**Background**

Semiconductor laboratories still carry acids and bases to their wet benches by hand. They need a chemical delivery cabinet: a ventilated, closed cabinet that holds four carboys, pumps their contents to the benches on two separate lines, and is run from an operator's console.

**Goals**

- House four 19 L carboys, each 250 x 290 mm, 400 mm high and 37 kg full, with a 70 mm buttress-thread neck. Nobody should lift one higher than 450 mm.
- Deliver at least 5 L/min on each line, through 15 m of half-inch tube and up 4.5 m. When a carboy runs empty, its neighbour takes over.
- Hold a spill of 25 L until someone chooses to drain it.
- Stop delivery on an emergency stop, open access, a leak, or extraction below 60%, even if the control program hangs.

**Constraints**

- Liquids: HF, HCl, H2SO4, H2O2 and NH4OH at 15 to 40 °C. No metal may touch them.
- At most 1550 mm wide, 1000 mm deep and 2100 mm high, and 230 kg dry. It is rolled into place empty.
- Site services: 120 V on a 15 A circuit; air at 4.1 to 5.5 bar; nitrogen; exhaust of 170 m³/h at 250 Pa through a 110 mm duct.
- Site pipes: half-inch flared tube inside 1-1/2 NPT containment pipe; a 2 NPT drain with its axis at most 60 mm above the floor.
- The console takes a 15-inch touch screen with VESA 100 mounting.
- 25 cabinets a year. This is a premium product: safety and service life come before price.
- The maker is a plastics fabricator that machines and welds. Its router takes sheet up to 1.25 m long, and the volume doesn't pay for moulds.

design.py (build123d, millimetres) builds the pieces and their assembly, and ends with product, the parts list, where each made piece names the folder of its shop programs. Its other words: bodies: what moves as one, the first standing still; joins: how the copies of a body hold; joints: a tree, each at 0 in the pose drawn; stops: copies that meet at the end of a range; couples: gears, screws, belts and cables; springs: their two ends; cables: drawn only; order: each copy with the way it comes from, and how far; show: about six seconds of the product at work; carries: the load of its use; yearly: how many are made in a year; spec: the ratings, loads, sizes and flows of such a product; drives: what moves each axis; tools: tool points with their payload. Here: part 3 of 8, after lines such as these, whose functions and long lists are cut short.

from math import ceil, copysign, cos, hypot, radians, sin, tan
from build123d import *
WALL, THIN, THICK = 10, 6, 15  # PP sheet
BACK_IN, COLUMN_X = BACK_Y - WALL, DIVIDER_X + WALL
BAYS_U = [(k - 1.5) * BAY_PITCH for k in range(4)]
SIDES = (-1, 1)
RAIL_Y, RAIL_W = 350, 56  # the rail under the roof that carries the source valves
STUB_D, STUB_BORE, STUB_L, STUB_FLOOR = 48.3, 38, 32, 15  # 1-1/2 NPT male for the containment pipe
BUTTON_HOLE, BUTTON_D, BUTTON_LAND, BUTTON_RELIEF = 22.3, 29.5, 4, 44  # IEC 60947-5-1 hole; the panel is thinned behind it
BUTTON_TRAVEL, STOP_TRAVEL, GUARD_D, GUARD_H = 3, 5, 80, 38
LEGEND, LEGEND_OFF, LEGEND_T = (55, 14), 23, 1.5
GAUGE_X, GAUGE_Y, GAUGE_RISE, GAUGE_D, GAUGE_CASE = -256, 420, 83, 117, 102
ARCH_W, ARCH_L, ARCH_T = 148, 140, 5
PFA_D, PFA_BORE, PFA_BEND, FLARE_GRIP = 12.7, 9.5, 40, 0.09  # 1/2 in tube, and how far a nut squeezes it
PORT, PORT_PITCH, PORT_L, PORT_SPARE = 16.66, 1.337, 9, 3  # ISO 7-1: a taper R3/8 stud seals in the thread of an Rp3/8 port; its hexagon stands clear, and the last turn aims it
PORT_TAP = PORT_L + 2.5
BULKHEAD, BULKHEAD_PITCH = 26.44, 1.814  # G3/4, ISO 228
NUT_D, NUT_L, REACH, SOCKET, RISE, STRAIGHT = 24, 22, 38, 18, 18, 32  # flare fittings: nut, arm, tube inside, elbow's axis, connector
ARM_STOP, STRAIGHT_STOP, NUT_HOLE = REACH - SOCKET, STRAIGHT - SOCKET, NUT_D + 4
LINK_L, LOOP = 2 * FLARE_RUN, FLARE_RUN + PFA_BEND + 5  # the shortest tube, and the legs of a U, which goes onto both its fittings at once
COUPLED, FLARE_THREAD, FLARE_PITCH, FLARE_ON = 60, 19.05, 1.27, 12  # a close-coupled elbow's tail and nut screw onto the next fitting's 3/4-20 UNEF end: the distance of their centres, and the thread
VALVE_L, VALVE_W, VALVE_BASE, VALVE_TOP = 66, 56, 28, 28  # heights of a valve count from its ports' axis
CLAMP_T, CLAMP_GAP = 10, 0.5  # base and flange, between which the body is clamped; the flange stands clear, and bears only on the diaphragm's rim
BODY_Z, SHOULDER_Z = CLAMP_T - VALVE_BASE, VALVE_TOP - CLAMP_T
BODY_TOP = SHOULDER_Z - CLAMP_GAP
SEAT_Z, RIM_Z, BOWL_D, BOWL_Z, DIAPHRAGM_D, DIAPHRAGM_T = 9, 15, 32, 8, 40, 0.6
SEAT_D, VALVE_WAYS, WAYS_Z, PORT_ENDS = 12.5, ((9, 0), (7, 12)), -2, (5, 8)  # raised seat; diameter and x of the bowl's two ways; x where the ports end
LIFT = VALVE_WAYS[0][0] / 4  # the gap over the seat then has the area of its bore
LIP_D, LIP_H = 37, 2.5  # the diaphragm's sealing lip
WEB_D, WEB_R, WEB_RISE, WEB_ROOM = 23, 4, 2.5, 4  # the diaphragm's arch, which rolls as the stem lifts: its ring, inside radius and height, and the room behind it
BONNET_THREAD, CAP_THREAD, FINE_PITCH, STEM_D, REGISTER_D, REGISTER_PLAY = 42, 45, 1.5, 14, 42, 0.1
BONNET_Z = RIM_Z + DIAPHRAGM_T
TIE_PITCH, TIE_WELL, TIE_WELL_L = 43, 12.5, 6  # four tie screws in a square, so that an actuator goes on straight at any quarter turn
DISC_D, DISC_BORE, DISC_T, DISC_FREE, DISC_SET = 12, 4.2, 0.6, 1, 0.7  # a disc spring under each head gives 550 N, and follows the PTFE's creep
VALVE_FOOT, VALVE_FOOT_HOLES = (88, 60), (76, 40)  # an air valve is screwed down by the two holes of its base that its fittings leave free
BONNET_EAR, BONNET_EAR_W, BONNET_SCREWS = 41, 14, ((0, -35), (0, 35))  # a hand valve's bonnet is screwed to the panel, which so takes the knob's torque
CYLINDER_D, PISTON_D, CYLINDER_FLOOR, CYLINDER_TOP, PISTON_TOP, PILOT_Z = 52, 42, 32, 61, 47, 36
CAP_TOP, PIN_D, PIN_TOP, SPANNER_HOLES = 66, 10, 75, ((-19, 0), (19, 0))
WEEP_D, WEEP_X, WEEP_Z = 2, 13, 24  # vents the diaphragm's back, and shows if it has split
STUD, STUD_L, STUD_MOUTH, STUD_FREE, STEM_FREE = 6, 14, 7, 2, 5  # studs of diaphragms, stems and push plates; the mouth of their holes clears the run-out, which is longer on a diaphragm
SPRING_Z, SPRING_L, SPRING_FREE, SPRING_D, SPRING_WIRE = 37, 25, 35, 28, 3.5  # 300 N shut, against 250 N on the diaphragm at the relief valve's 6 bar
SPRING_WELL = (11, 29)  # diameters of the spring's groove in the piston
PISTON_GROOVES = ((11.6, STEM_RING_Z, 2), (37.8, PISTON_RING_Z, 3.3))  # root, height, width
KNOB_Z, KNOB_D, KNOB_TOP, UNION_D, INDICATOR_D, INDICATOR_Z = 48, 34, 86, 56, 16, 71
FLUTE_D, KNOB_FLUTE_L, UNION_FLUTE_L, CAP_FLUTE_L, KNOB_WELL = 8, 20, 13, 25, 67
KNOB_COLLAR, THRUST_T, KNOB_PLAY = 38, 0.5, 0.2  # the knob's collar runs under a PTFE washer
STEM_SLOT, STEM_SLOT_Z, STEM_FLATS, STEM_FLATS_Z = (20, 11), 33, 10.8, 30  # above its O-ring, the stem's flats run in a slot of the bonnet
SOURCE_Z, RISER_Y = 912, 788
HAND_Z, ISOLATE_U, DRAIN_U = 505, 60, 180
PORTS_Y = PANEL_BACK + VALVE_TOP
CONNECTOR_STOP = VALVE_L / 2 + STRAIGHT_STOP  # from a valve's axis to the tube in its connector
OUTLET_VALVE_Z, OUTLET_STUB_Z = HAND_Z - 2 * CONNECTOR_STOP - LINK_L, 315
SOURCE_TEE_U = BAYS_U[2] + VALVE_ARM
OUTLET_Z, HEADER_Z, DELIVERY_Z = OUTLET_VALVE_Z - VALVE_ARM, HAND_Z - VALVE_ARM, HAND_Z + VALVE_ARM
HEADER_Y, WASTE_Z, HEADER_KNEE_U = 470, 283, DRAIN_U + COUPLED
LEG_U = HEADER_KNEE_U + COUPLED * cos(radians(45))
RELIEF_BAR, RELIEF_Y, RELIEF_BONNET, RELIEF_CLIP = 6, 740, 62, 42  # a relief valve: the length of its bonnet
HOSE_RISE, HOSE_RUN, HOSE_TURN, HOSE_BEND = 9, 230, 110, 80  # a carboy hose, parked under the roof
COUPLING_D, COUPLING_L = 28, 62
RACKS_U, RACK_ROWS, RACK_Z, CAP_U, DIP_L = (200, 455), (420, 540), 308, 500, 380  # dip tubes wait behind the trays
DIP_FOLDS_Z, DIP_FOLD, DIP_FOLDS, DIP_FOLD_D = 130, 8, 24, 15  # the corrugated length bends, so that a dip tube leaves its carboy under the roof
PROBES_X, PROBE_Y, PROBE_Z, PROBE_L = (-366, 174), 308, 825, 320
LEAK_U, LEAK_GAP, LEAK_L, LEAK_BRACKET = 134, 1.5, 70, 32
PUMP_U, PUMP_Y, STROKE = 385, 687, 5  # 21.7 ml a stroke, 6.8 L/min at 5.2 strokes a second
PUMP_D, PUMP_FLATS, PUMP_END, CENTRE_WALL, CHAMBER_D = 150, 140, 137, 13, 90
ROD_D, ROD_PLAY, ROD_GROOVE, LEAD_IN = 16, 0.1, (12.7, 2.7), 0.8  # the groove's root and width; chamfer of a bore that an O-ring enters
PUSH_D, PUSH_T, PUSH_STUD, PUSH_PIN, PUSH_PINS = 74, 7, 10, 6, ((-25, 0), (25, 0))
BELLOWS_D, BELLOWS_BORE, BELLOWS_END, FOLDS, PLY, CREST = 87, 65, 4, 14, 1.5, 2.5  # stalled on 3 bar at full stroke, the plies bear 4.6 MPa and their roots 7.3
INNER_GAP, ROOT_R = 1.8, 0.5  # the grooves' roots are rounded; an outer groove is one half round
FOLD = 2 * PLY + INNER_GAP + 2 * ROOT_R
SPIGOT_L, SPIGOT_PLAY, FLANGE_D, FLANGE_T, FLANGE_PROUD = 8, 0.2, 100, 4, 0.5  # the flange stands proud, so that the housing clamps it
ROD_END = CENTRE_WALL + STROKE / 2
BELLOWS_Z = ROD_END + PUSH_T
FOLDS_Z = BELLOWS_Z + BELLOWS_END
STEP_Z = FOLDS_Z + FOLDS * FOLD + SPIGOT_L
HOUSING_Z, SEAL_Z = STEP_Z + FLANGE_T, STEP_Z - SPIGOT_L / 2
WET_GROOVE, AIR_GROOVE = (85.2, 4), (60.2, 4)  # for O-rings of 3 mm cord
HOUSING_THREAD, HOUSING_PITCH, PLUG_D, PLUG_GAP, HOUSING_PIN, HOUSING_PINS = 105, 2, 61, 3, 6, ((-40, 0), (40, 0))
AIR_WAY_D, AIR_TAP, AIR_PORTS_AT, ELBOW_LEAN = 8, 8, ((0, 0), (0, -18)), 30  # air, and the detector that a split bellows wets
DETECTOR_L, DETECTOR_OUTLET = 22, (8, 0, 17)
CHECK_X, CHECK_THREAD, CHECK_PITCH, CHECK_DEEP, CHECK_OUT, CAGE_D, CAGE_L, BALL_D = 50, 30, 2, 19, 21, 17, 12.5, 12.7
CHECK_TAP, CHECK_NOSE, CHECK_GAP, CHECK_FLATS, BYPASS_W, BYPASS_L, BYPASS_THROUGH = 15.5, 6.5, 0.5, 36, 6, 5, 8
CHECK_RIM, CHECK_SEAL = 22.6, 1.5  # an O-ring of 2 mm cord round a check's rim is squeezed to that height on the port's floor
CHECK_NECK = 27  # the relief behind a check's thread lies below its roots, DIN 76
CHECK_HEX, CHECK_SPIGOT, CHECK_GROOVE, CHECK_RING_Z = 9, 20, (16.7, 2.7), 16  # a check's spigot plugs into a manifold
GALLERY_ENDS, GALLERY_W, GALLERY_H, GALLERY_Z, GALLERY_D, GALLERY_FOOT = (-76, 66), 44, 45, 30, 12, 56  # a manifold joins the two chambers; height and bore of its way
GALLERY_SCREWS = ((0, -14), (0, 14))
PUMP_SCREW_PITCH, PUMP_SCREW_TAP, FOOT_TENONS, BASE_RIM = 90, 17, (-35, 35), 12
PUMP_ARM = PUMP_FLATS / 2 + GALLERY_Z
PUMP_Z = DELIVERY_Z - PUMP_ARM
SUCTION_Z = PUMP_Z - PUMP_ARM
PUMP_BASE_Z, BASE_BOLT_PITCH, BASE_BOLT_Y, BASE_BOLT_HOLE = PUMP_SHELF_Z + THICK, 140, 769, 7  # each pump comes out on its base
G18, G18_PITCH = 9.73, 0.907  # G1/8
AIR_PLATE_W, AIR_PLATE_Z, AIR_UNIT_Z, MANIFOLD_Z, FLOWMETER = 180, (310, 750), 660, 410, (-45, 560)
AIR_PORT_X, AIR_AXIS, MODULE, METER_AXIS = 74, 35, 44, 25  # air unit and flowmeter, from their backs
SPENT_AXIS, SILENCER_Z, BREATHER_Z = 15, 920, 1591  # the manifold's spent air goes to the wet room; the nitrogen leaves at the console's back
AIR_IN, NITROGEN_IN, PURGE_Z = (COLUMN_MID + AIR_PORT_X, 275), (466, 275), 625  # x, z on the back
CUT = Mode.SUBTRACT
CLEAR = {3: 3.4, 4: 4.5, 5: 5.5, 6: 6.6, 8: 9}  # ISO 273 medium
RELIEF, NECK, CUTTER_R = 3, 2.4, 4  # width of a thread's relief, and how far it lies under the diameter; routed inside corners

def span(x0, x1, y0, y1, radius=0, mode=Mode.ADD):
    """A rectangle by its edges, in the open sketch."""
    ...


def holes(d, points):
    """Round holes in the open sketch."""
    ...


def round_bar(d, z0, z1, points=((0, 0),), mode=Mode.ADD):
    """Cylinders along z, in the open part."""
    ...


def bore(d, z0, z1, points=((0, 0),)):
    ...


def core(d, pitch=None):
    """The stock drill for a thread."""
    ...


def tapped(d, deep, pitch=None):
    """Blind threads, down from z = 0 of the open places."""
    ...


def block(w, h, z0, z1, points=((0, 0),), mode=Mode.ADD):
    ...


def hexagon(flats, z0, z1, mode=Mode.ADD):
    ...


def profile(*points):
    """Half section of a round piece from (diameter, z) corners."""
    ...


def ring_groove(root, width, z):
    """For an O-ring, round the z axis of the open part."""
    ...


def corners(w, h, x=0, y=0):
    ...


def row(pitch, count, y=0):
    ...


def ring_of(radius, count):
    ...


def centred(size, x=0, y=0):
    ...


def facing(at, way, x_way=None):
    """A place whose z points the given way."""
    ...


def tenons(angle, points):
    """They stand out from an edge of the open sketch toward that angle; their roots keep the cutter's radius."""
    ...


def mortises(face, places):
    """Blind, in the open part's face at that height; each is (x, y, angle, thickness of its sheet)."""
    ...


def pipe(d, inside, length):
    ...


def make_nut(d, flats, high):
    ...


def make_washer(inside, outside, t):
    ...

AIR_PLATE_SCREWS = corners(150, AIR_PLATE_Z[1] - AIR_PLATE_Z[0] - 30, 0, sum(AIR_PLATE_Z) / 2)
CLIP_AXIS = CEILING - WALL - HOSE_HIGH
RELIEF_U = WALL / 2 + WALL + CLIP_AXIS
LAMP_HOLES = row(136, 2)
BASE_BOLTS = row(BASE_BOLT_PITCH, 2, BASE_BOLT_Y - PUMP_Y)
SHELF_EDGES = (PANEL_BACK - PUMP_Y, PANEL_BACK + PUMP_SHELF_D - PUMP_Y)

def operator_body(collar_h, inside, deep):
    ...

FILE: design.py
def make_emergency_stop_body():
    return operator_body(11, 18.3, STOP_TRAVEL + 1)


def make_emergency_stop_head():
    with BuildPart() as head:
        round_bar(40, 20, 39)
        fillet(head.edges().group_by(Axis.Z)[-1], 9.5)
        fillet(head.edges().group_by(Axis.Z)[0], 1.5)
        round_bar(18, 10.2, 20)
        with BuildSketch(Plane.XY.offset(39)):  # arrows that show the way to turn
            for angle, tip in zip((0, 120, 240), ring_of(7.6, 3)):
                SlotArc(CenterArc((0, 0), 7.6, angle, 60), 1.4)
                with Locations(tip):
                    RegularPolygon(2.8, 3, rotation=angle + 30)
        extrude(amount=-0.7, mode=CUT)
    return head.part


GUARD_T = 1.5


def make_emergency_stop_guard():
    with BuildPart() as guard:
        revolve(profile((BUTTON_HOLE, 0), (GUARD_D - 20, 0), (GUARD_D - 4, 12), (GUARD_D, GUARD_H - 1), (GUARD_D - 2, GUARD_H), (GUARD_D - 10, GUARD_H),
                        (GUARD_D - 13, 14), (GUARD_D - 27, GUARD_T), (BUTTON_HOLE, GUARD_T)), Axis.Z)
    return guard.part


def make_fixing_ring():
    with BuildPart() as ring:
        with BuildSketch():
            Circle(14.5)
            holes(22, [(0, 0)])
            holes(3, ring_of(14.5, 6))
        extrude(amount=-6)
    return ring.part


def make_contact_block():
    with BuildPart() as contacts:
        block(BUTTON_D, BUTTON_D, -19, -13)
        block(9.7, 38, -47, -19, row(10, 2))
        bore(6.5, -47, -44, corners(10, 28))  # terminals
    return contacts.part


def make_bay_lamp_body():
    with BuildPart() as body:
        revolve(profile((0, -45), (20, -45), (20, -22), (22, -22), (22, 0), (29, 0), (28, 7), (19, 7), (19, 3), (0, 3)), Axis.Z)
    return body.part


def make_bay_lamp_lens():
    with BuildPart() as lens:
        round_bar(19, 3, 9)
        fillet(lens.edges().sort_by(Axis.Z)[-1], 1.8)
    return lens.part


def make_service_port_shell():
    with BuildPart() as shell:
        revolve(profile((0, -24), (22, -24), (22, 0), (46, 0), (46, 3), (40, 7), (28, 10), (26, 19), (19, 19), (19, 8), (0, 8)), Axis.Z)
    return shell.part


def make_service_port_insert():
    with BuildPart() as insert:
        round_bar(19, 8, 21)
        bore(2, 14, 21, ring_of(4.5, 5))
    return insert.part


def make_panel_socket():
    with BuildPart() as socket:
        revolve(profile((0, -24), (22, -24), (22, 0), (30, 0), (30, 3), (24, 3), (24, 14), (19, 14), (19, 5), (0, 5)), Axis.Z)
        bore(1.6, 0, 5, ring_of(5.5, 8))
    return socket.part


def make_legend_plate():
    """Its eye lies under the button's collar."""
    with BuildPart() as plate:
        with BuildSketch():
            span(*centred(LEGEND, 0, LEGEND_OFF), 1.5)
            span(-7, 7, 0, LEGEND_OFF)
            Circle(BUTTON_D / 2)
            holes(BUTTON_HOLE, [(0, 0)])
        extrude(amount=LEGEND_T)
    return plate.part


# ======== Exhaust gauge; origins on its axis
def arch(width, foot=GAUGE_RISE, mode=Mode.ADD):
    Circle(width / 2, mode=mode)
    span(-width / 2, width / 2, -foot, 0, mode=mode)


def make_gauge_front():
    with BuildPart() as face:
        with BuildSketch():
            arch(ARCH_W)
            holes(GAUGE_CASE + 1, [(0, 0)])
        extrude(amount=-WALL)
    return face.part


ARCH_SCREW_Y, ARCH_TAP = -45, 10


def make_gauge_hood():
    """One strip, formed hot."""
    with BuildPart() as hood:
        with BuildSketch(Plane.XY.offset(-WALL)):
            arch(ARCH_W)
            arch(ARCH_W - 2 * ARCH_T, mode=CUT)
        extrude(amount=WALL - ARCH_L)
        with Locations(facing((0, ARCH_SCREW_Y, WALL / 2 - ARCH_L), (1, 0, 0))):
            Cylinder(CLEAR[3] / 2, ARCH_W, mode=CUT)
    return hood.part


def make_gauge_back():
    width = ARCH_W - 2 * ARCH_T
    with BuildPart() as back:
        with BuildSketch():
            arch(width)
        extrude(amount=WALL)
        with Locations(*[facing((s * width / 2, ARCH_SCREW_Y, WALL / 2), (s, 0, 0)) for s in SIDES]):
            tapped(3, ARCH_TAP)
    return back.part


def make_gauge_case():
    with BuildPart() as case:
        revolve(profile((0, -60), (GAUGE_CASE, -60), (GAUGE_CASE, 0), (GAUGE_D, 0), (GAUGE_D, 10), (GAUGE_D - 6, 15), (GAUGE_D - 20, 15), (GAUGE_D - 24, 12), (GAUGE_D - 24, 2), (0, 2)), Axis.Z)
    return case.part


DIAL_D, DIAL_PIVOT, SET_KNOBS, DIAL_SCREWS, ZERO_SCREW, MASK_TOP = GAUGE_D - 24, (0, -30), row(42, 2, -26), row(70, 2), (0, -41), -15


def make_gauge_dial():
    with BuildPart() as dial:
        round_bar(DIAL_D, 2, 4)
        with BuildSketch(Plane.XY.offset(4)):
            with Locations(DIAL_PIVOT):
                with PolarLocations(48, 21, 48, 84, endpoint=True):
                    Rectangle(6, 0.7)
        extrude(amount=-0.4, mode=CUT)
    return dial.part


def make_gauge_mask():
    """Covers the movement."""
    with BuildPart() as mask:
        round_bar(DIAL_D, 6, 10)
        block(DIAL_D, DIAL_D, 6, 10, [(0, DIAL_D / 2 + MASK_TOP)], CUT)
    return mask.part


def make_gauge_screw_head():
    with BuildPart() as head:
        round_bar(5, 0, 2)
        fillet(head.edges().sort_by(Axis.Z)[-1], 0.8)
        block(5, 0.8, 1, 2, mode=CUT)
    return head.part


def make_gauge_pointer():
    with BuildPart() as pointer:
        with BuildSketch(Plane.XY.offset(4)):
            Polygon((-1, 15), (1, 15), (0.5, 50), (-0.5, 50), align=None)
        extrude(amount=1)
    return pointer.part


def make_gauge_glass():
    with BuildPart() as glass:
        round_bar(DIAL_D, 10, 12)
    return glass.part


def make_gauge_knob():
    with BuildPart() as knob:
        round_bar(12, 12, 24)
        chamfer(knob.edges().sort_by(Axis.Z)[-1], 1)
    return knob.part


def make_gauge_ring():
    return pipe(GAUGE_D, GAUGE_CASE, 10)


# ======== Valves: the ports lie along x, inlet at -x; the stem rises along z
TIE_SCREWS = corners(TIE_PITCH, TIE_PITCH)


def make_valve_body():
    with BuildPart() as body:
        with BuildSketch(Plane.XY.offset(BODY_Z)):
            RectangleRounded(VALVE_L, VALVE_W, 3)
            holes(CLEAR[4], TIE_SCREWS)
        extrude(amount=BODY_TOP - BODY_Z)
        bore(REGISTER_D, RIM_Z, BODY_TOP)
        bore(LIP_D, RIM_Z - LIP_H, RIM_Z)
        bore(BOWL_D, BOWL_Z, RIM_Z)
        round_bar(SEAT_D, BOWL_Z, SEAT_Z)
        for side, (d, x), end in zip(SIDES, VALVE_WAYS, PORT_ENDS):
            bore(d, WAYS_Z, SEAT_Z, [(x, 0)])
            with Locations(facing((side * VALVE_L / 2, 0, 0), (side, 0, 0))):
                bore(PFA_BORE, side * end - VALVE_L / 2, 0)
                tapped(PORT, PORT_TAP)
    return body.part


def make_valve_base():
    """Spreads the tie screws' load over the soft body."""
    with BuildPart() as base:
        with BuildSketch(Plane.XY.offset(-VALVE_BASE)):
            RectangleRounded(*VALVE_FOOT, 5)
            holes(CLEAR[4], TIE_SCREWS + corners(*VALVE_FOOT_HOLES))
        extrude(amount=CLAMP_T)
        bore(TIE_WELL, -VALVE_BASE, TIE_WELL_L - VALVE_BASE, TIE_SCREWS)
    return base.part


def make_valve_disc_spring():
    with BuildPart() as disc:
        revolve(profile((DISC_D, 0), (DISC_D, DISC_T), (DISC_BORE, DISC_FREE), (DISC_BORE, DISC_FREE - DISC_T)), Axis.Z)
    return disc.part


def make_valve_diaphragm():
    """Poppet, stud, web and rim are one unpierced piece."""
    lip, foot = LIP_D + 0.08, RIM_Z - LIP_H  # tight in the body
    with BuildPart() as diaphragm:
        revolve(profile((0, SEAT_Z), (STEM_D - 1, SEAT_Z), (STEM_D, SEAT_Z + 0.5), (STEM_D, RIM_Z), (BOWL_D, RIM_Z), (BOWL_D, foot), (lip - 1, foot), (lip, foot + 0.5), (lip, RIM_Z),
                        (DIAPHRAGM_D, RIM_Z), (DIAPHRAGM_D, BONNET_Z), *stud(BONNET_Z, BONNET_Z + STUD_L)), Axis.Z)
        for radius, mode in ((WEB_R + DIAPHRAGM_T, Mode.ADD), (WEB_R, CUT)):
            with BuildSketch(Plane.XZ) as web:
                with Locations((WEB_D / 2, RIM_Z + WEB_RISE - WEB_R)):
                    Circle(radius)
                span(0, BOWL_D, RIM_Z, RIM_Z + radius, mode=Mode.INTERSECT)
            revolve(web.sketch, Axis.Z, mode=mode)
    return diaphragm.part


def stud(foot, tip):
    """Corners of a chamfered stud, from its foot to the axis."""
    return [(STUD, foot), (STUD, tip - copysign(0.7, tip - foot)), (STUD - 1.4, tip), (0, tip)]


def stud_hole(z, out=-1, length=STUD_L, free=STUD_FREE):
    """Blind, in the open part's end at z, which looks down or up."""
    with Locations(facing((0, 0, z), (0, 0, out))):
        tapped(STUD, length + 1)
        bore(STUD_MOUTH, -free, 0)


RELIEF_Z, BORE_TOP = BONNET_Z + WEB_ROOM, PISTON_TOP + 1.5
SPIGOT_D = REGISTER_D - REGISTER_PLAY


def valve_flange(outline):
    """On the open part: the spigot that presses the diaphragm's rim, the flange for the tie screws, the room behind the diaphragm and its weep."""
    extrude(outline.moved(Pos(0, 0, SHOULDER_Z)), CLAMP_T)
    revolve(profile((0, BONNET_Z), (SPIGOT_D - 1, BONNET_Z), (SPIGOT_D, BONNET_Z + 0.5), (SPIGOT_D, SHOULDER_Z), (0, SHOULDER_Z)), Axis.Z)
    bore(4, SHOULDER_Z, VALVE_TOP, TIE_SCREWS)  # tapped
    bore(BOWL_D, BONNET_Z, RELIEF_Z)
    bore(STEM_D, RELIEF_Z, VALVE_TOP)
    bore(WEEP_D, RELIEF_Z, WEEP_Z, [(WEEP_X, 0)])
    with Locations(facing((WEEP_X, 0, WEEP_Z), (1, 0, 0))):
        bore(WEEP_D + 0.5, -WEEP_D, VALVE_W / 2)


def make_valve_cylinder():
    inside = [(CAP_THREAD, CYLINDER_TOP), (CAP_THREAD, BORE_TOP), (CAP_THREAD - FINE_PITCH, BORE_TOP), (PISTON_D, BORE_TOP - 1.5), (PISTON_D, CYLINDER_FLOOR),
              (STEM_D + 1.4, CYLINDER_FLOOR), (STEM_D, CYLINDER_FLOOR - 1.5), (STEM_D, VALVE_TOP)]
    with BuildSketch() as flange:
        RectangleRounded(VALVE_W, VALVE_W, 3)
    with BuildPart() as cylinder:
        revolve(profile((CYLINDER_D, VALVE_TOP), (CYLINDER_D, CYLINDER_TOP), *inside), Axis.Z)
        valve_flange(flange.sketch)
        bore(CAP_THREAD + 0.5, BORE_TOP, BORE_TOP + RELIEF)
        with Locations(facing((0, 0, PILOT_Z), (0, 1, 0))):
            bore(10, CYLINDER_D / 2 - 1, CYLINDER_D / 2)
            bore(5, PISTON_D / 2 - 1, CYLINDER_D / 2)  # tapped for the air fitting
    return cylinder.part


def make_valve_piston():
    """Its pin stands out of the cap, and shows the valve's state."""
    stem, land, hub = STEM_D - 0.1, PISTON_D - 0.2, SPRING_D + 8
    boss, well = SPRING_WELL
    with BuildPart() as piston:
        revolve(profile((0, BONNET_Z), (stem - 1, BONNET_Z), (stem, BONNET_Z + 0.5), (stem, CYLINDER_FLOOR + 1.5), (hub, CYLINDER_FLOOR + 1.5), (hub, PISTON_TOP - 8),
                        (land - 1, PISTON_TOP - 8), (land, PISTON_TOP - 7.5), (land, PISTON_TOP), (well, PISTON_TOP), (well, SPRING_Z), (boss, SPRING_Z), (boss, PISTON_TOP),
                        (PIN_D, PISTON_TOP), (PIN_D, PIN_TOP - 1), (PIN_D - 2, PIN_TOP), (0, PIN_TOP)), Axis.Z)
        for root, z, width in PISTON_GROOVES:
            ring_groove(root, width, z)
        stud_hole(BONNET_Z, free=STEM_FREE)
    return piston.part


def make_valve_cap():
    stop, roof = PISTON_TOP + LIFT, SPRING_Z + SPRING_L
    with BuildPart() as cap:
        revolve(profile((SPRING_D + 1, stop), (CAP_THREAD - 2, stop), (CAP_THREAD, stop + 1), (CAP_THREAD, CYLINDER_TOP - RELIEF), (CAP_THREAD - NECK, CYLINDER_TOP - RELIEF),
                        (CAP_THREAD - NECK, CYLINDER_TOP), (CYLINDER_D, CYLINDER_TOP), (CYLINDER_D, CAP_TOP - 1), (CYLINDER_D - 2, CAP_TOP), (24, CAP_TOP), (24, CAP_TOP + 4),
                        (PIN_D + 0.5, CAP_TOP + 4), (PIN_D + 0.5, roof), (SPRING_D + 1, roof)), Axis.Z)
        bore(4, CAP_TOP - 3, CAP_TOP, SPANNER_HOLES)
    return cap.part


def make_valve_spring():
    return pipe(SPRING_D, SPRING_D - 2 * SPRING_WIRE, SPRING_L)


def make_hand_valve_bonnet():
    side, ear = VALVE_W / 2, BONNET_EAR_W / 2
    with BuildSketch() as flange:
        Polygon(*[(s * x, s * y) for s in SIDES for x, y in ((side, side), (ear, BONNET_EAR), (-ear, BONNET_EAR), (-side, side))], align=None)
        fillet(flange.vertices(), 3)
        holes(CLEAR[4], BONNET_SCREWS)
    with BuildPart() as bonnet:
        round_bar(BONNET_THREAD, VALVE_TOP + RELIEF, KNOB_Z)
        chamfer(bonnet.edges().sort_by(Axis.Z)[-1], 0.5)
        round_bar(BONNET_THREAD - NECK, VALVE_TOP, VALVE_TOP + RELIEF)
        valve_flange(flange.sketch)
        revolve(profile((0, RELIEF_Z), (STEM_D + 2 * LEAD_IN, RELIEF_Z), (STEM_D, RELIEF_Z + 1.5), (STEM_D, STEM_SLOT_Z), (0, STEM_SLOT_Z)), Axis.Z, mode=CUT)
        with BuildSketch(Plane.XY.offset(STEM_SLOT_Z)):
            SlotOverall(*STEM_SLOT)  # keeps the stem from turning
        extrude(amount=KNOB_Z, mode=CUT)
    return bonnet.part


STEM_STOP = KNOB_Z - LIFT


def make_hand_valve_stem():
    shank, (root, z, width) = STEM_D - 0.1, PISTON_GROOVES[0]
    with BuildPart() as stem:
        revolve(profile((0, BONNET_Z), (shank, BONNET_Z), (shank, STEM_STOP), (10 - NECK, STEM_STOP), (10 - NECK, STEM_STOP + RELIEF), (10, STEM_STOP + RELIEF),
                        (10, INDICATOR_Z - 0.8), (8.4, INDICATOR_Z), *stud(INDICATOR_Z, INDICATOR_Z + STUD_L)), Axis.Z)  # M10 left-hand
        block(STEM_D, 4, STEM_FLATS_Z, STEM_STOP, [(0, s * (STEM_FLATS / 2 + 2)) for s in SIDES], CUT)
        ring_groove(root, width, z)
        stud_hole(BONNET_Z, free=STEM_FREE)
    return stem.part


KNOB_FLUTES, UNION_FLUTES = ring_of(KNOB_D / 2 + 2, 8), ring_of(UNION_D / 2 + 2.5, 8)


def make_hand_valve_knob():
    with BuildPart() as knob:
        revolve(profile((10, KNOB_Z), (KNOB_COLLAR, KNOB_Z), (KNOB_COLLAR, THRUST_Z), (KNOB_D, THRUST_Z), (KNOB_D, KNOB_TOP - 2), (KNOB_D - 4, KNOB_TOP),
                        (INDICATOR_D + 0.5, KNOB_TOP), (INDICATOR_D + 0.5, KNOB_WELL), (10, KNOB_WELL)), Axis.Z)
        bore(FLUTE_D, KNOB_TOP - KNOB_FLUTE_L, KNOB_TOP, KNOB_FLUTES)
    return knob.part


UNION_Z, UNION_ROOF = VALVE_TOP + WALL + 0.5, KNOB_Z + 4
THRUST_Z = UNION_ROOF - KNOB_PLAY - THRUST_T


def make_hand_valve_nut():
    """Keeps the knob; it seats on the bonnet's end, clear of the panel, whose thickness then doesn't matter."""
    eye, well = KNOB_D + KNOB_PLAY, KNOB_COLLAR + 2 * KNOB_PLAY
    with BuildPart() as nut:
        revolve(profile((BONNET_THREAD, UNION_Z), (UNION_D, UNION_Z), (UNION_D, KNOB_Z + 6), (UNION_D - 4, KNOB_Z + 8), (eye, KNOB_Z + 8), (eye, UNION_ROOF),
                        (well, UNION_ROOF), (well, KNOB_Z), (BONNET_THREAD, KNOB_Z)), Axis.Z)
        bore(BONNET_THREAD + 0.5, KNOB_Z - RELIEF, KNOB_Z)
        bore(FLUTE_D, KNOB_Z + 8 - UNION_FLUTE_L, KNOB_Z + 8, UNION_FLUTES)
    return nut.part


def make_knob_thrust_washer():
    return make_washer(KNOB_D + KNOB_PLAY, KNOB_COLLAR, THRUST_T)


def make_hand_valve_indicator():
    with BuildPart() as cap:
        round_bar(INDICATOR_D, INDICATOR_Z, KNOB_TOP + 5)
        chamfer(cap.edges().sort_by(Axis.Z)[-1], 1)
        stud_hole(INDICATOR_Z)
    return cap.part


# ======== Pump, free of metal: the rod runs along z, y is up. Air swells one bellows, which empties its chamber and, through the rod, pushes the vented one back to fill the other
PUMP_SCREWS = corners(PUMP_SCREW_PITCH, PUMP_SCREW_PITCH)

HOUSING_FLOOR = HOUSING_Z - FLANGE_PROUD


def make_pump_cylinder():
    half = [(ROD_D, CENTRE_WALL - LEAD_IN), (ROD_D + 2 * LEAD_IN, CENTRE_WALL), (CHAMBER_D, CENTRE_WALL), (CHAMBER_D, STEP_Z - LEAD_IN), (CHAMBER_D + 2 * LEAD_IN, STEP_Z),
            (FLANGE_D, STEP_Z), (FLANGE_D, HOUSING_FLOOR), (HOUSING_THREAD, HOUSING_FLOOR), (HOUSING_THREAD, PUMP_END), (PUMP_D - 2, PUMP_END), (PUMP_D, PUMP_END - 1)]
    with BuildPart() as cylinder:
        revolve(profile(*[(d, -z) for d, z in half[::-1]], *half), Axis.Z)
        block(PUMP_D, PUMP_FLATS, -PUMP_END, PUMP_END, [(0, s * PUMP_FLATS) for s in SIDES], CUT)
        for side in SIDES:
            with Locations(facing((0, 0, 0), (0, 0, side), (1, 0, 0))):
                bore(HOUSING_THREAD + 0.5, HOUSING_FLOOR, HOUSING_FLOOR + RELIEF)
                with Locations(*[(x, y, PUMP_END) for x, y in PUMP_SCREWS]):
                    tapped(6, PUMP_SCREW_TAP)
            with Locations(*[facing((0, s * PUMP_FLATS / 2, side * CHECK_X), (0, s, 0)) for s in SIDES]):
                bore(core(CHECK_THREAD, CHECK_PITCH), -CHECK_DEEP, 0)
                bore(CHECK_THREAD, -CHECK_TAP, 0)
                bore(PFA_BORE, -PUMP_FLATS / 4, 0)
            with Locations(*[facing((x, side * PUMP_FLATS / 2, z), (0, side, 0)) for z, x in GALLERY_SCREWS]):
                tapped(6, PUMP_SCREW_TAP)
            with BuildSketch(Plane((0, CHECK_DEEP - PUMP_FLATS / 2, side * CHECK_X), (1, 0, 0), (0, 1, 0))):
                SlotOverall(CAGE_D + 2, BYPASS_W)  # the lifted inlet ball can't shut the port
            extrude(amount=BYPASS_THROUGH, mode=CUT)
    return cylinder.part


def make_pump_rod():
    with BuildPart() as rod:
        round_bar(ROD_D - ROD_PLAY, -ROD_END, ROD_END)
        chamfer(rod.edges().filter_by(GeomType.CIRCLE), 0.5)
        ring_groove(*ROD_GROOVE, 0)
        for side in SIDES:
            stud_hole(side * ROD_END, side, PUSH_STUD)
    return rod.part


def make_pump_push_plate():
    """Backs a bellows' end, and stops on the centre wall."""
    with BuildPart() as plate:
        revolve(profile((0, BELLOWS_Z), (PUSH_D - 2, BELLOWS_Z), (PUSH_D, BELLOWS_Z - 1), (PUSH_D, ROD_END), *stud(ROD_END, ROD_END - PUSH_STUD)), Axis.Z)
        bore(PUSH_PIN, ROD_END, BELLOWS_Z, PUSH_PINS)  # for a pin key; they go through, so that they flush
    return plate.part


INNER_ROOT, OUTER_ROOT = BELLOWS_D - 2 * CREST, BELLOWS_BORE + 2 * CREST
INNER_FOLDS, OUTER_FOLDS = [[FOLDS_Z + k * FOLD + middle for k in range(FOLDS)] for middle in (PLY + INNER_GAP / 2, FOLD - ROOT_R)]


def make_pump_bellows():
    """Turned from PTFE: grooves from inside and outside in turn."""
    spigot, rim = CHAMBER_D - SPIGOT_PLAY, FLANGE_D - 2 * SPIGOT_PLAY
    with BuildPart() as bellows:
        revolve(profile((0, BELLOWS_Z), (BELLOWS_D - 4, BELLOWS_Z), (BELLOWS_D, BELLOWS_Z + 2), (BELLOWS_D, STEP_Z - SPIGOT_L), (spigot, STEP_Z - SPIGOT_L), (spigot, STEP_Z), (rim, STEP_Z),
                        (rim, HOUSING_Z), (BELLOWS_BORE + 2 * LEAD_IN, HOUSING_Z), (BELLOWS_BORE, HOUSING_Z - LEAD_IN), (BELLOWS_BORE, FOLDS_Z), (0, FOLDS_Z)), Axis.Z)
        with BuildSketch(Plane.XZ):
            for z in INNER_FOLDS:
                span(PLUG_D / 2, INNER_ROOT / 2, z - INNER_GAP / 2, z + INNER_GAP / 2, ROOT_R)
            with Locations(*[(BELLOWS_D / 2, z) for z in OUTER_FOLDS]):
                SlotOverall(BELLOWS_D - OUTER_ROOT, 2 * ROOT_R)
        revolve(axis=Axis.Z, mode=CUT)
        ring_groove(*WET_GROOVE, SEAL_Z)
    return bellows.part


PLUG_Z = FOLDS_Z + STROKE / 2 + PLUG_GAP


def make_pump_housing():
    """Clamps a bellows' flange; its plug fills the bellows, so that a stroke takes little air."""
    land = BELLOWS_BORE - SPIGOT_PLAY
    with BuildPart() as housing:
        revolve(profile((0, PLUG_Z), (PLUG_D - 2, PLUG_Z), (PLUG_D, PLUG_Z + 1), (PLUG_D, STEP_Z - SPIGOT_L - 4), (land, STEP_Z - SPIGOT_L), (land, HOUSING_Z),
                        (HOUSING_THREAD - 3, HOUSING_Z), (HOUSING_THREAD, HOUSING_Z + 1.5), (HOUSING_THREAD, PUMP_END), (0, PUMP_END)), Axis.Z)
        ring_groove(*AIR_GROOVE, SEAL_Z)
        bore(AIR_WAY_D, PLUG_Z, PUMP_END, AIR_PORTS_AT)
        with Locations(*[(x, y, PUMP_END) for x, y in AIR_PORTS_AT]):
            tapped(G18, AIR_TAP)
        bore(HOUSING_PIN, PUMP_END - AIR_TAP, PUMP_END, HOUSING_PINS)  # for a pin spanner
    return housing.part


def make_pump_leak_detector():
    with BuildPart() as detector:
        revolve(profile((0, -8.5), (5, -6), (G18, -6), (G18, 0), (10, 0), (10, DETECTOR_L - 1), (8, DETECTOR_L), (0, DETECTOR_L)), Axis.Z)
        hexagon(13, 0, 6)
        with Locations(facing(DETECTOR_OUTLET, (1, 0, 0))):
            round_bar(6, -DETECTOR_OUTLET[0], 0)
    return detector.part


def check_body(slotted):
    """z = 0 is the cylinder's flat; the cage opens toward the chamber, and its rim stops on the port's floor, inside an O-ring."""
    nose, start, end = CHECK_THREAD - NECK, CHECK_NOSE - CHECK_DEEP, CHECK_GAP - RELIEF
    with BuildPart() as check:
        round_bar(CHECK_SPIGOT - SPIGOT_PLAY, CHECK_HEX, CHECK_OUT)
        chamfer(check.edges().sort_by(Axis.Z)[-1], LEAD_IN)
        ring_groove(*CHECK_GROOVE, CHECK_RING_Z)
        hexagon(CHECK_FLATS, CHECK_GAP, CHECK_HEX)
        revolve(profile((0, -CHECK_DEEP), (CHECK_RIM, -CHECK_DEEP), (CHECK_RIM, CHECK_SEAL - CHECK_DEEP), (nose, CHECK_SEAL - CHECK_DEEP), (nose, start - 0.5),
                        (CHECK_THREAD, start + 0.5), (CHECK_THREAD, end), (CHECK_NECK, end), (CHECK_NECK, CHECK_GAP), (0, CHECK_GAP)), Axis.Z)
        bore(CAGE_D, -CHECK_DEEP, CAGE_L - CHECK_DEEP)
        bore(PFA_BORE, -CHECK_DEEP, CHECK_OUT)
        if slotted:
            with BuildSketch(Plane.XY.offset(CAGE_L - CHECK_DEEP)):
                SlotOverall(CAGE_D - 0.5, BYPASS_W)  # the lifted ball can't shut the port
            extrude(amount=BYPASS_L, mode=CUT)
    return check.part


def make_inlet_check_seat():
    return check_body(False)


def make_outlet_check_cage():
    return check_body(True)


GALLERY_STEP, GALLERY_SOCKETS, GALLERY_DEEP = CHECK_HEX + CHECK_GAP, row(2 * CHECK_X, 2), CHECK_X + GALLERY_D / 2 - GALLERY_ENDS[0]


def make_pump_manifold():
    """Along x, with its port at -x; z = 0 is the cylinder's flat. It goes straight down onto both checks."""
    with BuildPart() as manifold:
        with BuildSketch(Plane.XY.offset(GALLERY_STEP)):
            span(*GALLERY_ENDS, -GALLERY_W / 2, GALLERY_W / 2, 3)
        extrude(amount=GALLERY_H - GALLERY_STEP)
        block(GALLERY_FOOT, GALLERY_W, 0, GALLERY_STEP)
        bore(CHECK_SPIGOT, GALLERY_STEP, CHECK_OUT + CHECK_GAP, GALLERY_SOCKETS)
        chamfer(manifold.edges(Select.LAST).filter_by(GeomType.CIRCLE).group_by(Axis.Z)[0], LEAD_IN)
        bore(PFA_BORE, GALLERY_STEP, GALLERY_Z, GALLERY_SOCKETS)
        bore(CLEAR[6], 0, GALLERY_H, GALLERY_SCREWS)
        with Locations(facing((GALLERY_ENDS[0], 0, GALLERY_Z), (-1, 0, 0))):
            bore(GALLERY_D, -GALLERY_DEEP, 0)
            tapped(PORT, PORT_TAP)
    return manifold.part


def make_check_ball():
    with BuildPart() as ball:
        Sphere(BALL_D / 2)
    return ball.part


def make_pump_foot():
    """Takes an end of the cylinder; housing and bellows come out through its eye."""
    with BuildPart() as foot:
        with BuildSketch():
            arch(PUMP_D, PUMP_Z - PUMP_BASE_Z)
            tenons(-90, [(x, PUMP_BASE_Z - PUMP_Z) for x in FOOT_TENONS])
            holes(HOUSING_THREAD + 2, [(0, 0)])
            holes(CLEAR[6], PUMP_SCREWS)
            holes(NUT_HOLE, [(0, -PUMP_ARM)])
        extrude(amount=WALL)
    return foot.part


def make_pump_base():
    with BuildPart() as base:
        with BuildSketch():
            span(-PUMP_END - WALL - BASE_RIM, PUMP_END + WALL + BASE_RIM, SHELF_EDGES[0] + 1, SHELF_EDGES[1], 6)
            holes(BASE_BOLT_HOLE, BASE_BOLTS)
        extrude(amount=THICK)
        mortises(THICK, [(s * (PUMP_END + WALL / 2), y, 90, WALL) for s in SIDES for y in FOOT_TENONS])
    return base.part


# ======== PFA flare fittings, drawn with their nuts, and tubes
def flare_end(reach):
    """Neck and ribbed nut along z of the open places."""
    round_bar(18, 0, reach - NUT_L)
    round_bar(NUT_D, reach - NUT_L, reach - 4)
    round_bar(NUT_D - 5, reach - 4, reach)


def flare_way(reach):
    bore(PFA_BORE, 0, reach)
    bore(PFA_D - FLARE_GRIP, reach - SOCKET, reach)


def bare_end(reach):
    """Without a nut, for the one on an elbow's tail."""
    round_bar(16, 0, reach - NUT_L)
    round_bar(FLARE_THREAD, reach - NUT_L, reach - NUT_L + FLARE_ON)
    bore(PFA_BORE, 0, reach)


TAIL_END = REACH - NUT_L - COUPLED


def flare_fitting(ways, male=False, tail=False, bare=()):
    """Arms from the origin, with nuts or bare; a tail points down, as does a male fitting's thread, which enters its port RISE below it."""
    with BuildPart() as fitting:
        Box(20, 20, 20)
        if male:
            round_bar(PORT, -RISE - PORT_L, 0)
            hexagon(19, PORT_SPARE - RISE, -10)
        if tail:
            round_bar(NUT_D, TAIL_END, TAIL_END + NUT_L - 4)
            round_bar(NUT_D - 5, TAIL_END, TAIL_END + NUT_L)
            bore(FLARE_THREAD, TAIL_END, TAIL_END + FLARE_ON + RELIEF)
            round_bar(16, TAIL_END + FLARE_ON, TAIL_END + NUT_L)  # the flare
            round_bar(PFA_D, TAIL_END + NUT_L, 0)
        for feature, arms in ((flare_end, ways), (bare_end, bare), (flare_way, ways)):
            for way in arms:
                with Locations(facing((0, 0, 0), way)):
                    feature(REACH)
        Box(10, 10, 10, mode=CUT)
        if male or tail:
            bore(PFA_BORE, TAIL_END, 0)
    return fitting.part


def make_flare_male_elbow():
    return flare_fitting([(1, 0, 0)], True)


def make_flare_run_tee():
    return flare_fitting([(1, 0, 0), (0, 0, 1)], True)


def make_flare_union_tee():
    return flare_fitting([(-1, 0, 0), (0, 1, 0)], bare=[(1, 0, 0)])


def make_flare_union_elbow():
    return flare_fitting([(0, 0, 1), (0, -1, 0)])


def make_flare_half_elbow():
    return flare_fitting([(1, 0, 1)], tail=True)


def make_flare_knee_elbow():
    return flare_fitting([], tail=True, bare=[(1, 0, 1)])


def make_flare_tail_elbow():
    return flare_fitting([(1, 0, 0)], tail=True)


def make_flare_connector():
    with BuildPart() as fitting:
        round_bar(PORT, -PORT_L, PORT_SPARE)
        hexagon(22, PORT_SPARE, PORT_SPARE + 5)
        with Locations((0, 0, PORT_SPARE)):
            flare_end(STRAIGHT - PORT_SPARE)
        flare_way(STRAIGHT)
        bore(PFA_BORE, -PORT_L, 0)
    return fitting.part


BULKHEAD_OUT = STUB_FLOOR + 5 + NUT_L


def bulkhead(bare):
    with BuildPart() as fitting:
        round_bar(BULKHEAD, -STUB_FLOOR, 0)
        hexagon(30, 0, 7)
        with Locations(facing((0, 0, 0), (0, 0, -1))):
            flare_end(BULKHEAD_OUT)
            flare_way(BULKHEAD_OUT)
        if bare:
            bare_end(STRAIGHT)
        else:
            flare_end(STRAIGHT)
            flare_way(STRAIGHT)
    return fitting.part


def make_flare_bulkhead():
    return bulkhead(False)


def make_flare_outlet_bulkhead():
    return bulkhead(True)


def make_relief_valve():
    """Inlet on top, outlet toward -y, spring bonnet below; shut."""
    with BuildPart() as valve:
        Box(30, 30, 30)
        round_bar(COUPLING_D, -RELIEF_BONNET, 0)
        hexagon(17, -RELIEF_BONNET - 8, -RELIEF_BONNET)  # sealed adjuster
        with Locations(*[facing((0, 0, 0), way) for way in ((0, 0, 1), (0, -1, 0))]):
            flare_end(REACH)
            bore(PFA_BORE, 10, REACH)
            bore(PFA_D - FLARE_GRIP, ARM_STOP, REACH)
    return valve.part


def u_bend(width, longer=0):
    """Corners of a tube whose ends point the same way."""
    return [(LOOP, 0), (LOOP, width), (-longer, width)]


def bent_tube(points, radius=PFA_BEND):
    """Formed hot, in one plane, from the origin along x; the flare inside each nut is left plain"""
    with BuildPart() as tube:
        with BuildLine() as path:
            FilletPolyline((0, 0), *points, radius=radius)
        with BuildSketch(Plane.YZ):
            Circle(PFA_D / 2)
            Circle(PFA_BORE / 2, mode=CUT)
        sweep(path=path.line)
    return tube.part


PUMP_PORT_U, PUMP_ELBOW_U = [PUMP_U + GALLERY_ENDS[0] - out for out in (STRAIGHT_STOP, RISE)]
LEG_TOP = HEADER_Z - (LEG_U - HEADER_KNEE_U)
RISER_RUN, OUTLET_ELBOW_Y = RISER_Y - RAIL_Y - ARM_STOP, BACK_IN - STRAIGHT + REACH - COUPLED
TUBE_PATHS = {  # corners after the origin
    "riser": [(RISER_RUN, 0), (RISER_RUN, SOURCE_Z - SUCTION_Z - ARM_STOP)],
    "inlet": [(RISER_Y - ARM_STOP - PUMP_Y, 0), (RISER_Y - ARM_STOP - PUMP_Y, PUMP_PORT_U - SOURCE_TEE_U)],
    "delivery": u_bend(hypot(PUMP_ELBOW_U - DRAIN_U, PUMP_Y - PORTS_Y)),
    "outlet": u_bend(hypot(OUTLET_ELBOW_Y - PORTS_Y, OUTLET_STUB_Z - OUTLET_Z)),
    "relief feed": u_bend(hypot(ISOLATE_U - RELIEF_U, RELIEF_Y - PORTS_Y), DELIVERY_Z - HEADER_Z),
    "relief drain": [(RELIEF_Y - ARM_STOP - HEADER_Y, 0), (RELIEF_Y - ARM_STOP - HEADER_Y, DRAIN_U - ARM_STOP - RELIEF_U)],
    "leg": [(LEG_TOP - ARM_STOP - WASTE_Z, 0), (LEG_TOP - ARM_STOP - WASTE_Z, BACK_IN - STRAIGHT_STOP - HEADER_Y)],
    "hose": [(HOSE_RUN - ARM_STOP, 0), (HOSE_RUN - ARM_STOP, HOSE_TURN)],
}


def make_source_tube():
    return pipe(PFA_D, PFA_BORE, BAYS_U[3] - CONNECTOR_STOP - SOURCE_TEE_U - ARM_STOP)


def make_suction_tube():
    return bent_tube(TUBE_PATHS["riser"])


def make_pump_inlet_tube():
    return bent_tube(TUBE_PATHS["inlet"])


def make_link_tube():
    return pipe(PFA_D, PFA_BORE, LINK_L)


def make_delivery_tube():
    return bent_tube(TUBE_PATHS["delivery"])


def make_outlet_tube():
    return bent_tube(TUBE_PATHS["outlet"])


def make_drain_branch_tube():
    return pipe(PFA_D, PFA_BORE, PORTS_Y - HEADER_Y - 2 * ARM_STOP)


def make_relief_feed_tube():
    return bent_tube(TUBE_PATHS["relief feed"])


def make_relief_drain_tube():
    return bent_tube(TUBE_PATHS["relief drain"])


def make_drain_leg_tube():
    return bent_tube(TUBE_PATHS["leg"])


def make_carboy_hose():
    return bent_tube(TUBE_PATHS["hose"], HOSE_BEND)


def make_quick_coupling():
    """Non-drip socket; the hose ends at z = 0."""
    with BuildPart() as coupling:
        revolve(profile((PFA_D - FLARE_GRIP, -SOCKET), (NUT_D, -SOCKET), (NUT_D, 4), (18, 4), (18, 8), (COUPLING_D, 8), (COUPLING_D, COUPLING_L - SOCKET),
                        (PFA_D + 0.2, COUPLING_L - SOCKET), (PFA_D + 0.2, 22), (PFA_BORE, 22), (PFA_BORE, 0), (PFA_D - FLARE_GRIP, 0)), Axis.Z)
    return coupling.part


def make_coupling_clip():
    """Its foot lies on z = 0; the coupling snaps in along z, and lies along x."""
    axis = CLIP_AXIS
    with BuildPart() as clip:
        with BuildSketch(Plane.YZ):
            span(-9, 9, 0, axis)
            with Locations((0, axis)):
                Circle(COUPLING_D / 2 + 2.5)
                Circle(COUPLING_D / 2, mode=CUT)
            span(-COUPLING_D, COUPLING_D, axis + 4.5, 2 * axis, mode=CUT)
        extrude(amount=8, both=True)
        bore(CLEAR[4], 0, axis)
        bore(9, 3, axis)
    return clip.part


CAP_D, CAP_H, CARBOY_NECK, NECK_PITCH, CAP_RELIEF, CAP_VENT, LINER_T = 82, 34, 70, 6, 10, (22, 0), 2
CAP_PROBE, PROBE_GLAND = (-CAP_VENT[0], 0), 12  # where a level probe goes in, and its thread
NIPPLE_TIP, DIP_SEAT = 44, 5  # the coupled socket ends 6 above the probe's gland; where the dip tube ends under the cap's top
CAP_BORE, CAP_ROOT, CAP_GROOVE = 66, 71, 4.15  # a square groove takes the neck's buttress thread, with 1 of play on its diameter
CAP_FLUTES = ring_of(CAP_D / 2 + 2.5, 12)
VENT_RISE, VENT_ARM, FILTER_D, FILTER_L = 22, 12, 40, 50  # the vent's elbow, and its pleated capsule: 200 cm2 let 6.8 L/min in at 5 mbar


def make_carboy_cap():
    """For a 70 mm buttress neck; z = 0 is its top."""
    with BuildPart() as turn:
        with BuildLine():
            Helix(NECK_PITCH, NECK_PITCH, CAP_BORE / 2)
        with BuildSketch(Plane.XZ):
            span(CAP_BORE / 2 - 1, CAP_ROOT / 2, 0, CAP_GROOVE)
        sweep(is_frenet=True)
    with BuildPart() as cap:
        revolve(profile((PORT, 0), (CAP_D - 4, 0), (CAP_D, -2), (CAP_D, -CAP_H), (CAP_BORE, -CAP_H), (CAP_BORE, -PORT_L), (PORT, -PORT_L)), Axis.Z)
        for k in range(-1, 3):
            with Locations((0, 0, k * NECK_PITCH - CAP_H + 1)):
                add(turn.part, mode=CUT)
        bore(CARBOY_NECK + 2, -PORT_L - CAP_RELIEF, -PORT_L)
        bore(G18, -PORT_L, 0, [CAP_VENT])  # tapped
        bore(PROBE_GLAND, -PORT_L, 0, [CAP_PROBE])  # tapped
        bore(FLUTE_D, -CAP_FLUTE_L, 0, CAP_FLUTES)
    return cap.part


def make_cap_liner():
    """Seals on the carboy's neck; it sits tight behind the cap's thread."""
    return pipe(CARBOY_NECK + 2.4, CARBOY_NECK - 14, LINER_T)


def make_coupling_nipple():
    shoulder = NIPPLE_TIP - 24
    with BuildPart() as nipple:
        revolve(profile((PFA_D, -PORT_L - 12), (PORT - 1, -PORT_L - 12), (PORT - 1, -PORT_L), (PORT, -PORT_L), (PORT, shoulder), (PFA_D, shoulder), (PFA_D, NIPPLE_TIP - 2),
                        (PFA_D - 1.5, NIPPLE_TIP), (PFA_BORE, NIPPLE_TIP), (PFA_BORE, -DIP_SEAT), (PFA_D, -DIP_SEAT)), Axis.Z)
        hexagon(17, PORT_SPARE, shoulder - 1)
        bore(PFA_BORE, 0, shoulder)
    return nipple.part


def make_cap_vent_elbow():
    """Takes the filter out sideways, clear of the coupling."""
    with BuildPart() as elbow:
        round_bar(G18, -8, PORT_SPARE)
        block(13, 14, PORT_SPARE, VENT_RISE + 7)
        with Locations(facing((VENT_ARM, 0, VENT_RISE), (1, 0, 0))):
            round_bar(13.5, -VENT_ARM, 0)
            bore(G18, -9, 0)
            bore(6, -VENT_ARM - 3, 0)
        bore(5, -8, VENT_RISE)
    return elbow.part


def make_cap_vent_filter():
    with BuildPart() as vent:
        round_bar(FILTER_D, PORT_SPARE, FILTER_L)
        fillet(vent.edges().filter_by(GeomType.CIRCLE), 4)
        round_bar(G18, -7, PORT_SPARE)
        bore(FILTER_D - 6, PORT_SPARE + 3, FILTER_L - 3)
        bore(6, -7, FILTER_L)
    return vent.part


def make_probe_gland():
    """Its membrane stays shut until a probe is pushed through."""
    with BuildPart() as gland:
        round_bar(PROBE_GLAND, -8, 16)
        hexagon(15, 0, 4)
        hexagon(15, 7, 14)
        bore(8.2, -8, 15)
    return gland.part


def make_dip_tube():
    skin = [(PFA_D, 0), *[((PFA_D, DIP_FOLD_D)[k % 2], DIP_FOLDS_Z + k * DIP_FOLD / 2) for k in range(2 * DIP_FOLDS + 1)], (PFA_D, DIP_L)]
    with BuildPart() as tube:
        revolve(profile(*skin, *[(d - 1.6, z) for d, z in skin[::-1]]), Axis.Z)
    return tube.part


# ======== Sensors and lamp: each sensing face lies on z = 0
def barrel_sensor(d, length):
    with BuildPart() as sensor:
        revolve(profile((0, 0), (d - 1, 0), (d, 0.5), (d, length - 8), (d / 2, length - 6), (d / 2, length), (0, length)), Axis.Z)
    return sensor.part


def make_carboy_sensor():
    return barrel_sensor(18, 55)


def make_leak_sensor():
    return barrel_sensor(12, LEAK_L)


def make_window_interlock_sensor():
    return barrel_sensor(12, 45)


def make_carboy_sensor_nut():
    return make_nut(18, 24, 4)


def make_small_sensor_nut():
    return make_nut(12, 17, 4)


def make_level_probe():
    with BuildPart() as probe:
        revolve(profile((0, -PROBE_L), (5, -PROBE_L), (8, 3 - PROBE_L), (8, 50 - PROBE_L), (6, 54 - PROBE_L), (6, -34), (0, -34)), Axis.Z)
    return probe.part


def make_level_probe_plug():
    with BuildPart() as plug:
        revolve(profile((0, -34), (14, -34), (14, -10), (9, 0), (0, 0)), Axis.Z)
    return plug.part


def make_cabinet_lamp():
    with BuildPart() as lamp:
        block(120, 30, 0, 38)
        fillet(lamp.edges().group_by(Axis.Z)[-1], 8)
        block(148, 20, 0, 3)
        bore(CLEAR[4], 0, 3, LAMP_HOLES)
    return lamp.part


# ======== Pneumatics: backs on z = 0
PILOT_TUBE, PUMP_TUBE, ELBOW_RISE = 4, 6, 14


def make_pilot_fitting():
    with BuildPart() as fitting:
        round_bar(5, -4, 0)
        hexagon(8, 0, 5)
        round_bar(7.5, 5, 17)
        bore(2.5, -4, 17)
        bore(PILOT_TUBE, 4, 17)
    return fitting.part


def make_pump_air_fitting():
    with BuildPart() as elbow:
        round_bar(G18, -6, 0)
        hexagon(14, 0, 5)
        block(12, 12, 5, ELBOW_RISE + 6)
        with Locations(facing((0, 0, ELBOW_RISE), (0, 1, 0))):
            round_bar(11, 0, 20)
            bore(4, -2, 20)
            bore(PUMP_TUBE, 6, 20)
        bore(5, -6, ELBOW_RISE + 3)
    return elbow.part


AIR_UNIT_SCREWS, MANIFOLD_SCREWS, FLOWMETER_SCREWS = row(88, 2, 40), [(20, 42), (-20, -42)], [(0, -52), (0, 52)]
STATIONS, MANIFOLD_H, SOLENOID_H, SOLENOID_PORTS = [(x - 11, 0) for x, _ in row(16, 8)], 45, 24, [(0, -8), (0, -22)]


def make_pneumatic_plate():
    with BuildPart() as plate:
        with BuildSketch():
            span(-AIR_PLATE_W / 2, AIR_PLATE_W / 2, *AIR_PLATE_Z, 6)
            holes(6, AIR_PLATE_SCREWS)
            holes(8, [(FLOWMETER[0], PURGE_Z)])
            holes(4, [(x + a, z + b) for (x, z), points in (((0, AIR_UNIT_Z), AIR_UNIT_SCREWS), ((0, MANIFOLD_Z), MANIFOLD_SCREWS), (FLOWMETER, FLOWMETER_SCREWS)) for a, b in points])  # tapped
        extrude(amount=WALL)
    return plate.part


def make_air_service_unit():
    """From the right: lockout valve, filter-regulator, pressure switch; an elbow at each end points down."""
    with BuildPart() as unit:
        block(3 * MODULE - 20, 70, 0, 3, [(0, 15)])
        bore(CLEAR[4], 0, 3, AIR_UNIT_SCREWS)
        block(3 * MODULE + 36, 20, AIR_AXIS - 10, AIR_AXIS + 10)
        block(MODULE - 3, MODULE, 3, AIR_AXIS + MODULE / 2, row(MODULE, 3))
        block(30, 30, AIR_AXIS, AIR_AXIS + 45, [(-MODULE, 0)])
        round_bar(40, AIR_AXIS, AIR_AXIS + 42)  # gauge
        bore(35, AIR_AXIS + 40, AIR_AXIS + 42)
        bore(12.1, AIR_AXIS + MODULE / 2 - 10, AIR_AXIS + MODULE / 2, [(MODULE, 0)])  # for the lockout knob
        with Locations(facing((0, 0, AIR_AXIS), (0, 1, 0), (1, 0, 0))):
            round_bar(34, 0, 72)
            round_bar(19, -30, 0, row(2 * AIR_PORT_X, 2))
            bore(12.7, -30, -12, row(2 * AIR_PORT_X, 2))
    return unit.part


def make_filter_bowl():
    with BuildPart() as bowl:
        revolve(profile((0, 0), (38, 0), (38, 62), (24, 76), (10, 76), (10, 90), (0, 90)), Axis.Z)
    return bowl.part


def make_lockout_knob():
    with BuildPart() as knob:
        round_bar(12, -10, 0.2)
        round_bar(30, 0.2, 6)
        block(36, 9, 6, 22)
        with Locations(facing((10, 0, 14), (0, 1, 0))):
            Cylinder(3.5, 9, mode=CUT)  # for a padlock
    return knob.part


def make_solenoid_manifold():
    with BuildPart() as manifold:
        block(60, 98, 0, 3)
        bore(CLEAR[4], 0, 3, MANIFOLD_SCREWS)
        block(144, 70, 0, MANIFOLD_H, [(-12, 0)])
        with Locations(*[facing((-AIR_PORT_X, 0, z), (0, 1, 0)) for z in (AIR_AXIS, SPENT_AXIS)]):
            bore(12.7, 17, 35)
        block(14, 46, 7, 23, [(67, 0)])  # plug for the coils
    return manifold.part
